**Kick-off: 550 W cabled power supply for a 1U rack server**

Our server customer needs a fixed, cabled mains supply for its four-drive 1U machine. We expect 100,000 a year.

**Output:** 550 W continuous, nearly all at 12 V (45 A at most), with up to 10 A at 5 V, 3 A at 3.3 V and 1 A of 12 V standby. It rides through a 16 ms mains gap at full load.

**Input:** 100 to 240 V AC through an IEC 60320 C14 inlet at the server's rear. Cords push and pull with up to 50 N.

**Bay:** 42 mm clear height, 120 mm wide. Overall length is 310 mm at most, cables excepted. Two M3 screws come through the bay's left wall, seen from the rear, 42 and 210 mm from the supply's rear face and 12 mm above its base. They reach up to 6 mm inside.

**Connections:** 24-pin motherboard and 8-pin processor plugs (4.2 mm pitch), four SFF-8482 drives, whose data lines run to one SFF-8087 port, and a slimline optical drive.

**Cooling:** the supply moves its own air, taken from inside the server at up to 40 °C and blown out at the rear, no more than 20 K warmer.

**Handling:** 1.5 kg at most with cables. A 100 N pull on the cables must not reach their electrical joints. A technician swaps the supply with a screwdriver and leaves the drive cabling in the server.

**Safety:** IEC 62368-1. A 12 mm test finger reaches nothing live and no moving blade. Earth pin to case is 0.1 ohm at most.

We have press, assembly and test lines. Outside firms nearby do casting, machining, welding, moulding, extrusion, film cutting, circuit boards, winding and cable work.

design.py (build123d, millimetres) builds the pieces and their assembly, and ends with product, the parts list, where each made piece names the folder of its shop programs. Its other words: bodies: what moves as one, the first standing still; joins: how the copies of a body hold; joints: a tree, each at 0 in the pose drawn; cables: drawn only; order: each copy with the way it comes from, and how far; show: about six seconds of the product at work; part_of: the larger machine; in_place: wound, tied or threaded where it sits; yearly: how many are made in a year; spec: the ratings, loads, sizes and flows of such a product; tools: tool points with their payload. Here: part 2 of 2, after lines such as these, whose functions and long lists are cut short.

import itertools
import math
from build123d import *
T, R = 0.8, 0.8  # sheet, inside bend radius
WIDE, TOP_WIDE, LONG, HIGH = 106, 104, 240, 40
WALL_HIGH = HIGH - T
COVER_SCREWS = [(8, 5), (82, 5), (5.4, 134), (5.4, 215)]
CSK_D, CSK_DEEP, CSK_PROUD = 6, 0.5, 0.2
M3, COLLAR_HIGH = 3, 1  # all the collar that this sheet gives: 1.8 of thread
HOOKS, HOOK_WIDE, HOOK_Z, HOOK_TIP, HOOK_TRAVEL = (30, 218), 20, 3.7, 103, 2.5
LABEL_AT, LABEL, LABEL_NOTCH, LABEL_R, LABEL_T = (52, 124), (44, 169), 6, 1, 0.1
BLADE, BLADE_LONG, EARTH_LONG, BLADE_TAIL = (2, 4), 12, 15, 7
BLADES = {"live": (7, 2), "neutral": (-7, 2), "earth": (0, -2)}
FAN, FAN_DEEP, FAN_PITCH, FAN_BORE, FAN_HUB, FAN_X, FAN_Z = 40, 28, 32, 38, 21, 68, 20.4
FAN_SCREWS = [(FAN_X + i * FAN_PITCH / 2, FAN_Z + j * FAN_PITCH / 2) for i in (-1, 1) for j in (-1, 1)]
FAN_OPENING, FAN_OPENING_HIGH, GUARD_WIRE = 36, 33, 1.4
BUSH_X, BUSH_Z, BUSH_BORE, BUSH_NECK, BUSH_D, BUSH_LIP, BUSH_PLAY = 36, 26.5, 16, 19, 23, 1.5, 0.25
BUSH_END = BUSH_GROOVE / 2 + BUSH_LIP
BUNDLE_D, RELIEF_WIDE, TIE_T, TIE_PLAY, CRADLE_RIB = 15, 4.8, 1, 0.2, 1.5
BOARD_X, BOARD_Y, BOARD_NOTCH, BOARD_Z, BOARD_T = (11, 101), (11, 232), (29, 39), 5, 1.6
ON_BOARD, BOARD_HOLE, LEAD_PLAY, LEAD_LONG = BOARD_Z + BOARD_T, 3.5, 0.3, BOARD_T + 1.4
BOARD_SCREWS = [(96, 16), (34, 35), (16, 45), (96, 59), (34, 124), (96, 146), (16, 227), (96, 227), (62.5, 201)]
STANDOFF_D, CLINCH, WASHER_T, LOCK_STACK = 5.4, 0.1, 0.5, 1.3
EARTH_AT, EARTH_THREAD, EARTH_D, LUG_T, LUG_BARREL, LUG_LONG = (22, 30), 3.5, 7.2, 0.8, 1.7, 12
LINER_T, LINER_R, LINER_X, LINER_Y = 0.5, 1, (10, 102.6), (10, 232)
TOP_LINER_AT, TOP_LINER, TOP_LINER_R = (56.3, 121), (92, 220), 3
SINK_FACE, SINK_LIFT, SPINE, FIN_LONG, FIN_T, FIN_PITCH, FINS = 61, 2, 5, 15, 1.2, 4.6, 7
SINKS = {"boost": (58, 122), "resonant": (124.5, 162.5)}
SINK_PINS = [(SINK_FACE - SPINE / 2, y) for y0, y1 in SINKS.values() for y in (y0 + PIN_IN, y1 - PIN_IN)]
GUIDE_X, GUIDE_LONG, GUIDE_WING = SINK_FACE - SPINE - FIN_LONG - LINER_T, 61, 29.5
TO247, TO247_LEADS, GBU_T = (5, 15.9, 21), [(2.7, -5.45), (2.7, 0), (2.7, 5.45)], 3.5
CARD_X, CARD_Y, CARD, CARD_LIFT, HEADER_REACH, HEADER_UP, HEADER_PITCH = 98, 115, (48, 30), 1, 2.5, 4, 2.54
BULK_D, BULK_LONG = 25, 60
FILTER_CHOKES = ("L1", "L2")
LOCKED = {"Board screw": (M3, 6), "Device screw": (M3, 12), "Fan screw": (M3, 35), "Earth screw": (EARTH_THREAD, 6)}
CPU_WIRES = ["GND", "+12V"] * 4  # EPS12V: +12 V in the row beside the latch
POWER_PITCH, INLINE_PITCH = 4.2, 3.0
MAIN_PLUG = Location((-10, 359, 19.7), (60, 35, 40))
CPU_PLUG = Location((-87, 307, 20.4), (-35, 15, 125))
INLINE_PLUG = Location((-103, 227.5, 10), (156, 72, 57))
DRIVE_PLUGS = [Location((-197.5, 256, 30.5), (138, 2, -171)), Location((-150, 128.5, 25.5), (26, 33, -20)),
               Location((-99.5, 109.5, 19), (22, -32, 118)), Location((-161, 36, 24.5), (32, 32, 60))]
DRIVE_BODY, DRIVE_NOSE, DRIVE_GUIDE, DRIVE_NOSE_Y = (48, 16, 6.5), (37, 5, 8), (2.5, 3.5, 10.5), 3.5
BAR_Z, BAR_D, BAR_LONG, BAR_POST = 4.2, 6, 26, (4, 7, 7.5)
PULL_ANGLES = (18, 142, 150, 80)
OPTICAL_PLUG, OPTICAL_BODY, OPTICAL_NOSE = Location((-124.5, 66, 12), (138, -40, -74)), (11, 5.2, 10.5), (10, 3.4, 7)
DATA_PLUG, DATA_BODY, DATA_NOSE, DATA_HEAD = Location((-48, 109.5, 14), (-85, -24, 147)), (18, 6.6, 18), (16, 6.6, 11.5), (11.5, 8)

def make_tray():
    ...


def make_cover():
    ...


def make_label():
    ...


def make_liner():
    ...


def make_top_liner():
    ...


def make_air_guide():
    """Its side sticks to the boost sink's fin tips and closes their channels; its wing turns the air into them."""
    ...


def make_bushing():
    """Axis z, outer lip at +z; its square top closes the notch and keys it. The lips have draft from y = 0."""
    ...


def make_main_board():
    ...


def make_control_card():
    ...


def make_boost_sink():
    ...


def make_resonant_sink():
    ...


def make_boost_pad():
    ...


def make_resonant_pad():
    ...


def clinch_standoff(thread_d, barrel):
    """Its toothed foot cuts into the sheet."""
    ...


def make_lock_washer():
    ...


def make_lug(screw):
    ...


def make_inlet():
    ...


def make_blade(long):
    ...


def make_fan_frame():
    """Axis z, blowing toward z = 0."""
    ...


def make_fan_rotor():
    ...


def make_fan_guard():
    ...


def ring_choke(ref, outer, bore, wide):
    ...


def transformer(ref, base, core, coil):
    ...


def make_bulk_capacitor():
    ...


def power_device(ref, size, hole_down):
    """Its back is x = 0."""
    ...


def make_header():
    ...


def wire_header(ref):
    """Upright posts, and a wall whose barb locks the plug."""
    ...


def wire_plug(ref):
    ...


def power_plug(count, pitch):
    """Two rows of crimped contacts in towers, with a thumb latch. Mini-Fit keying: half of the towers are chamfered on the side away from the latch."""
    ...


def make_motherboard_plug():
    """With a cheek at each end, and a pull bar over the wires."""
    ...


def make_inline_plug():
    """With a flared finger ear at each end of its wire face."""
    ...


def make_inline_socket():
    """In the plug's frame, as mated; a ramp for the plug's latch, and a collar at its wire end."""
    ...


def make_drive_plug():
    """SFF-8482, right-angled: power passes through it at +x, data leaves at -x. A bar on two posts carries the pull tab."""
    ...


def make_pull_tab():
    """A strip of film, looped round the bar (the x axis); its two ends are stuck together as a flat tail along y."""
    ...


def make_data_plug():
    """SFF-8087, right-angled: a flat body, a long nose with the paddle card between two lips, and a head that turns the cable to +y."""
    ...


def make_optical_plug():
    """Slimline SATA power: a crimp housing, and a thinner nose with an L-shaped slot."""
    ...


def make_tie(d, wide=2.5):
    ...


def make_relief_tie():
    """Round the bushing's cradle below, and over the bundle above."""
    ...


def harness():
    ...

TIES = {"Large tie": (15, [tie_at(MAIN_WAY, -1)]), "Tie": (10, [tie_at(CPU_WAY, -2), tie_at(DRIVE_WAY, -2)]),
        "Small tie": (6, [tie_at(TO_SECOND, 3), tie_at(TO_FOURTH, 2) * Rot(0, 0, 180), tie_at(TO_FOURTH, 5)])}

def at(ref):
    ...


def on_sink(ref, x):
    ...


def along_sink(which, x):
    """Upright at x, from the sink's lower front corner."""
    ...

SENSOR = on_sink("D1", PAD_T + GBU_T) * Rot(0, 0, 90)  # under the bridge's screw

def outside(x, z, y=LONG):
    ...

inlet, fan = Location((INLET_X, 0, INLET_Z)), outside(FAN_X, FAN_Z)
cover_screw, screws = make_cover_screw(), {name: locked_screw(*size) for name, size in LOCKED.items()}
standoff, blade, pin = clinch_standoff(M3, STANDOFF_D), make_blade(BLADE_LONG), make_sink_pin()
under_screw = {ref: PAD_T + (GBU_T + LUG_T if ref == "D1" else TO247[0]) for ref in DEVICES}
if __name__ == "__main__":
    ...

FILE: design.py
    choke, mosfet = ring_choke("L1", 23, 8, 14), power_device("Q1", TO247, 6.15)
    drive_plug, pull_tab = make_drive_plug(), make_pull_tab()
    ties = {name: make_tie(d) for name, (d, _) in TIES.items()}
    assembly = Compound(children=[
        Location() * make_tray(),  # Tray-1

        Location() * make_cover(),  # Cover-1
        *[Location((x, y, HIGH + CSK_PROUD)) * cover_screw for x, y in COVER_SCREWS],  # Cover screw
        Location((*LABEL_AT, HIGH)) * make_label(),  # Label-1
        Location((0, 0, T)) * make_liner(),  # Insulating sheet-1
        Location((*TOP_LINER_AT, WALL_HIGH - LINER_T)) * make_top_liner(),  # Cover insulator-1
        outside(BUSH_X, BUSH_Z, LONG - T / 2) * make_bushing(),  # Bushing-1
        *[Location(p) * standoff for p in BOARD_SCREWS],  # Standoff
        *[Location((x, y, ON_BOARD)) * screws["Board screw"] for x, y in BOARD_SCREWS],  # Board screw
        Location(EARTH_AT) * clinch_standoff(EARTH_THREAD, EARTH_D),  # Earth stud-1
        Location((*EARTH_AT, BOARD_Z)) * make_lock_washer(),  # Toothed washer-1
        Location((*EARTH_AT, BOARD_Z + WASHER_T)) * make_lug(EARTH_THREAD),  # Earth lug-1
        Location((*EARTH_AT, BOARD_Z + WASHER_T + LUG_T)) * screws["Earth screw"],  # Earth screw-1
        inlet * make_inlet(),  # Inlet-1
        *[inlet * Pos(BLADES[n][0], 0, BLADES[n][1]) * blade for n in ("live", "neutral")],  # Inlet pin
        inlet * Pos(BLADES["earth"][0], 0, BLADES["earth"][1]) * make_blade(EARTH_LONG),  # Inlet earth pin-1
        fan * make_fan_frame(),  # Fan-1
        fan * make_fan_rotor(),  # Fan rotor-1
        fan * Pos(0, 0, FAN_DEEP) * make_fan_guard(),  # Finger guard-1
        *[outside(x, z, LONG + FAN_DEEP + GUARD_WIRE) * screws["Fan screw"] for x, z in FAN_SCREWS],  # Fan screw
        Location((0, 0, BOARD_Z)) * make_main_board(),  # Main board-1
        Location((CARD_X + BOARD_T, CARD_Y, ON_BOARD + CARD_LIFT), (90, -90, 0)) * make_control_card(),  # Control card-1
        at("J6") * make_header(),  # Card header-1
        at("J1") * wire_header("J1"),  # Mains header-1
        at("J1") * wire_plug("J1"),  # Mains plug-1
        at("J5") * wire_header("J5"),  # Fan header-1
        at("J5") * wire_plug("J5"),  # Fan plug-1
        Location((SINK_FACE, SINKS["boost"][0], ON_BOARD + SINK_LIFT)) * make_boost_sink(),  # Boost heat sink-1
        Location((SINK_FACE, SINKS["resonant"][0], ON_BOARD + SINK_LIFT)) * make_resonant_sink(),  # Resonant heat sink-1
        *[Location((x, y, ON_BOARD)) * pin for x, y in SINK_PINS],  # Solder pin
        along_sink("boost", SINK_FACE) * make_boost_pad(),  # Boost thermal pad-1
        along_sink("resonant", SINK_FACE) * make_resonant_pad(),  # Resonant thermal pad-1
        along_sink("boost", GUIDE_X) * make_air_guide(),  # Air guide-1
        at("D1") * power_device("D1", (GBU_T, 22, 18.5), 4),  # Bridge rectifier-1
        at("D2") * power_device("D2", TO247, 6.15),  # Boost diode-1
        at("Q1") * mosfet,  # Boost MOSFET-1
        *[at(ref) * mosfet for ref in ("Q2", "Q3")],  # MOSFET
        SENSOR * make_lug(M3),  # Sink thermistor-1
        *[on_sink(ref, x) * screws["Device screw"] for ref, x in under_screw.items()],  # Device screw
        *[at(ref) * choke for ref in FILTER_CHOKES],  # Filter choke
        at("L3") * ring_choke("L3", 30, 8, 23),  # Boost choke-1
        at("C1") * make_bulk_capacitor(),  # Bulk capacitor-1
        at("T1") * transformer("T1", (30, 33, 3), (32, 22, 26), 24),  # Main transformer-1
        at("T2") * transformer("T2", (19, 19, 3), (19, 8, 15), 13),  # Standby transformer-1
        MAIN_PLUG * make_motherboard_plug(),  # Motherboard plug-1
        CPU_PLUG * power_plug(len(CPU_WIRES), POWER_PITCH),  # Processor plug-1
        INLINE_PLUG * make_inline_plug(),  # In-line plug-1
        INLINE_PLUG * make_inline_socket(),  # In-line socket-1
        *[place * drive_plug for place in DRIVE_PLUGS],  # Drive plug
        *[place * Location((0, DRIVE_NOSE_Y, BAR_Z), (a, 0, 0)) * pull_tab for place, a in zip(DRIVE_PLUGS, PULL_ANGLES)],  # Pull tab
        DATA_PLUG * make_data_plug(),  # Data plug-1
        OPTICAL_PLUG * make_optical_plug(),  # Optical drive plug-1
        outside(BUSH_X, BUSH_Z, LONG - T / 2 - BUSH_END - TIE_PLAY) * make_relief_tie(),  # Relief tie-1
        TIES["Large tie"][1][0] * ties["Large tie"],  # Large tie-1
        *[place * ties["Tie"] for place in TIES["Tie"][1]],  # Tie
        *[place * ties["Small tie"] for place in TIES["Small tie"][1]],  # Small tie
    ])


def made(folder, material, finish, **more):
    return {"folder": folder, "material": material, "finish": finish, **more}


def bought(name, material, finish, **more):
    return {"bought": name, "material": material, "finish": finish, **more}


def thread(male, d, z0, z1):
    return [{"male": male, "d": d, "pitch": {3: 0.5, 3.5: 0.6}[d], "from": [0, 0, z0], "to": [0, 0, z1]}]


def copies(name, *numbers):
    return [f"{name}-{n}" for n in numbers or [1]]


def put(names, way=(0, 0, 1), travel=50):
    return {"put": names, "from": list(way), "travel": travel}


def sink_steps(name, pins, *on_face):
    return [{"put": [f"{name} heat sink-1"]}, put(copies("Solder pin", *pins), (0, 0, -1)),
            *[put(names, (1, 0, 0)) for names in ([f"{name} thermal pad-1"], *on_face)]]


ZINC, GALVANISED = "zinc steel", "galvanised steel DX51D"
INLET_NAME = "IEC 60320 C14 snap-in inlet 250 V 10 A"
FAN_NAME = "fan 40 x 28 12 V 7 W 23 CFM 380 Pa, ball bearings, locked-rotor signal, speed set by an external thermistor"
DRIVE_NAME = "SFF-8482 right-angle drive plug with pull tab"
CHOKES, WOUND = copies("Filter choke", 1, 2), ["Boost choke-1", "Bulk capacitor-1", "Main transformer-1", "Standby transformer-1"]
HEADERS = ["Mains header-1", "Fan header-1"]
POWER_DEVICES = ["Bridge rectifier-1", "Boost diode-1", "Boost MOSFET-1", *copies("MOSFET", 1, 2)]
FOUR, NINE = range(1, 5), range(1, len(BOARD_SCREWS) + 1)

product = {
    "name": "550 W cabled 1U server power supply",
    "yearly": 100000,
    "part_of": "1U rack server",
    "pieces": {
        "Tray": made("tray", GALVANISED, ZINC),
        "Cover": made("cover", GALVANISED, ZINC),
        "Label": made("label", "PET", "white plastic"),
        "Insulating sheet": made("liner", "PC V0", "black plastic"),
        "Cover insulator": made("top_liner", "PC V0", "black plastic"),
        "Air guide": made("air_guide", "PC V0", "black plastic"),
        "Bushing": made("bushing", "PA6 V0", "black plastic"),
        "Main board": made("main_board", "FR4", "green plastic"),
        "Control card": made("control_card", "FR4", "green plastic"),
        "Boost heat sink": made("boost_sink", "aluminium 6063-T6", "aluminium"),
        "Resonant heat sink": made("resonant_sink", "aluminium 6063-T6", "aluminium"),
        # The pads are ceramic-filled, on glass cloth, 1.5 W/mK or more
        "Boost thermal pad": made("boost_pad", "silicone", "grey rubber"),
        "Resonant thermal pad": made("resonant_pad", "silicone", "grey rubber"),
        "Cover screw": bought("undercut countersunk screw M3x5, head 6 x 0.7, cross recess, locking patch", "steel", ZINC, threads=thread(True, 3, -0.7, -5)),
        **{name: bought(f"pan head screw M{d}x{long} with captive plain and spring washer", "steel", ZINC, threads=thread(True, d, 0, LOCK_STACK - long))
           for name, (d, long) in LOCKED.items()},
        "Standoff": bought("self-clinching standoff for thin sheet M3x5, barrel 5.4", "steel", ZINC, threads=thread(False, 3, BOARD_Z, 0)),
        "Earth stud": bought("self-clinching standoff for thin sheet M3.5x5, barrel 7.2", "steel", ZINC, threads=thread(False, EARTH_THREAD, BOARD_Z, 0)),
        "Toothed washer": bought("toothed lock washer DIN 6797 M3.5", "spring steel", ZINC),
        "Earth lug": bought("crimp ring terminal M3.5", "copper", "tin"),
        "Inlet": bought(INLET_NAME, "PA6 V0", "black plastic"),
        "Inlet pin": bought(INLET_NAME, "brass", "nickel"),
        "Inlet earth pin": bought(INLET_NAME, "brass", "nickel"),
        "Fan": bought(FAN_NAME, "PBT-GF30 V0", "black plastic", grams=32),
        "Fan rotor": bought(FAN_NAME, "PBT-GF30 V0", "black plastic", grams=16),

        "Finger guard": bought("wire finger guard for a 40 mm fan", "steel", "chrome"),
        "Card header": bought("right-angle pin header 1 x 15, 2.54 pitch, pin 13 omitted", "brass", "black plastic", grams=1.5),
        "Mains header": bought("locking header, 2 pins at 7.92, 250 V 10 A", "PA6 V0", "white plastic"),
        "Mains plug": bought("crimp plug, 2 contacts at 7.92, 250 V 10 A", "PA6 V0", "white plastic"),
        "Fan header": bought("locking header, 4 pins at 2.54", "PA6 V0", "white plastic"),
        "Fan plug": bought("crimp plug, 4 contacts at 2.54", "PA6 V0", "white plastic"),
        "Sink thermistor": bought("insulated ring-lug thermistor M3, NTC 100k B4250", "copper", "tin"),
        "Solder pin": bought("knurled heat sink solder pin 2.3, tinned", "brass", "tin"),
        # Losses at full load from 100 V
        "Bridge rectifier": bought("bridge rectifier GBU 600 V 15 A, 10 W loss", "copper", "black plastic", grams=4),
        "Boost diode": bought("silicon carbide diode TO-247 650 V 8 A, 2.5 W loss", "copper", "black plastic", grams=6),
        "Boost MOSFET": bought("MOSFET TO-247 600 V 0.08 ohm, 7 W loss", "copper", "black plastic", grams=6),
        "MOSFET": bought("MOSFET TO-247 600 V 0.125 ohm, 3 W loss", "copper", "black plastic", grams=6),
        "Filter choke": bought("common-mode ring choke 2 x 3 mH 8 A, 2.5 W loss", "copper", "copper", grams=20),
        "Boost choke": bought("high-flux ring choke, 70 turns of 1.0 on a core 27 x 14.7 x 18, 600 uH, 430 uH at 9 A, 7 W loss", "copper", "copper", grams=80),
        "Bulk capacitor": bought(f"electrolytic capacitor 470 uF 450 V 105 C, {BULK_D} x {BULK_LONG}, bent leads", "aluminium", "#16325c plastic", grams=48),
        "Main transformer": bought("resonant ferrite transformer 16:1:1, 150 uH with 38 uH leakage, 4 kV, 7 W loss", "copper", "#e0c040 plastic", grams=95),
        "Standby transformer": bought("flyback ferrite transformer EE19 96:12:9, 1 mH, 4 kV, 0.5 W loss", "copper", "#e0c040 plastic", grams=10),
        "Motherboard plug": bought("24-pin power plug, 4.2 pitch, with pull bar", "PA6 V0", "white plastic"),
        "Processor plug": bought("8-pin power plug, 4.2 pitch", "PA6 V0", "white plastic"),
        "In-line plug": bought("8-pin power plug, 3.0 pitch", "PA6 V0", "black plastic"),
        "In-line socket": bought("8-pin free socket, 3.0 pitch", "PA6 V0", "black plastic"),
        "Drive plug": bought(DRIVE_NAME, "PBT-GF30 V0", "black plastic"),
        "Pull tab": bought(DRIVE_NAME, "PET", "#4a82e0 plastic"),
        "Data plug": bought("SFF-8087 right-angle plug", "PBT-GF30 V0", "black plastic"),
        "Optical drive plug": bought("slimline SATA 6-pin power plug", "PBT-GF30 V0", "#1c2233 plastic"),
        "Relief tie": bought(f"cable tie {RELIEF_WIDE} wide, drawn to {BUNDLE_D}", "PA6", "white plastic"),
        **{name: bought(f"cable tie 2.5 wide, drawn to {d}", "PA6", "white plastic") for name, (d, _) in TIES.items()},
    },
    "bodies": {"frame": ["Tray-1"], "rotor": ["Fan rotor-1"]},
    "joins": [
        *[[name, "Tray-1", "press"] for name in [*copies("Standoff", *NINE), "Earth stud-1"]],  # clinched: the sheet flows into a groove
        ["Inlet-1", "Tray-1", "snap"], ["In-line plug-1", "In-line socket-1", "snap"],
        ["Mains plug-1", "Mains header-1", "snap"], ["Fan plug-1", "Fan header-1", "snap"],
        ["Relief tie-1", "Bushing-1", "tie"], ["Air guide-1", "Boost heat sink-1", "glue"],
        ["Label-1", "Cover-1", "glue"], ["Cover insulator-1", "Cover-1", "glue"], ["Insulating sheet-1", "Tray-1", "glue"],
        *[[f"Solder pin-{n}", "Boost heat sink-1" if n < 3 else "Resonant heat sink-1", "press"] for n in FOUR],
        *[[name, "Main board-1", "solder"] for name in [*CHOKES, *WOUND, *HEADERS, *POWER_DEVICES, *copies("Solder pin", *FOUR), "Card header-1"]],
        ["Card header-1", "Control card-1", "solder"], *[[name, "Main board-1", "glue"] for name in CHOKES + WOUND[:3]],  # silicone under the heavy ones
    ],
    "joints": [{"name": "fan", "type": "hinge", "on": "frame", "moves": "rotor", "at": [FAN_X, LONG, FAN_Z], "axis": [0, 1, 0]}],
    "cables": harness(),
    # The harness comes with its plugs and the bushing on. All its wires are soldered at once, on a solder fountain, before the board goes in
    "order": [
        {"group": "boost", "steps": sink_steps("Boost", (1, 2), POWER_DEVICES[:3], ["Sink thermistor-1"], copies("Device screw", 1, 2, 3))},
        {"group": "resonant", "steps": sink_steps("Resonant", (3, 4), POWER_DEVICES[3:], copies("Device screw", 4, 5))},
        {"group": "card", "steps": [{"put": ["Control card-1"]}, put(["Card header-1"], (-1, 0, 0))]},
        {"group": "board", "steps": [{"put": ["Main board-1"]}, put(CHOKES + WOUND + HEADERS), put(["@boost"]), put(["@resonant"]), put(["@card"]), put(["Air guide-1"])]},
        {"group": "cover", "steps": [{"put": ["Cover-1"]}, put(["Cover insulator-1"], (0, 0, -1))]},
        {"put": ["Tray-1"]},
        put([*copies("Standoff", *NINE), "Earth stud-1"], (0, 0, -1)),
        put(["Insulating sheet-1"]), put(["@board"]), put(copies("Board screw", *NINE)),
        put(["Inlet-1", *copies("Inlet pin", 1, 2), "Inlet earth pin-1"], (0, -1, 0)), put(["Mains plug-1"]),
        put(["Toothed washer-1"]), put(["Earth lug-1"]), put(["Earth screw-1"]), put(["Bushing-1"]),
        put(["Fan-1", "Fan rotor-1"], (0, 1, 0)), put(["Finger guard-1"], (0, 1, 0)), put(copies("Fan screw", *FOUR), (0, 1, 0)), put(["Fan plug-1"]),
        {"put": ["Relief tie-1", "Large tie-1", *copies("Tie", 1, 2), *copies("Small tie", 1, 2, 3)], "in_place": "tied"},
        {"put": ["@cover"], "path": [[HOOK_TRAVEL, 0, 0], [0, 0, 50]]},
        put(copies("Cover screw", *FOUR)), put(["Label-1"]),
        put(["Motherboard plug-1", "Processor plug-1", "In-line socket-1", "Data plug-1", "Optical drive plug-1"]),
        put(["In-line plug-1"], Plane(INLINE_PLUG).z_dir, 20),
        *[put([f"Drive plug-{n}", f"Pull tab-{n}"]) for n in FOUR],
    ],
    "show": [{"move": {"fan": 4320}, "seconds": 6, "steady": True}],
    "spec": {
        "volts": 230, "watts": 550, "grams": 1300,  # it takes 100 to 240 V; the mass includes the wires
        "mates": [["Inlet-1", "C14"], ["Fan-1", "fan 40"], ["Tray-1", "fan 40 seat"]],
        "swap": {"pull": [0, 1, 0], "grip": "Cover-1", "tools": True},  # unplugged, slid a little way into the server, then lifted out
        "air": {"in": [0, 1, 0], "watts": 70, "rise": 15},
    },
}
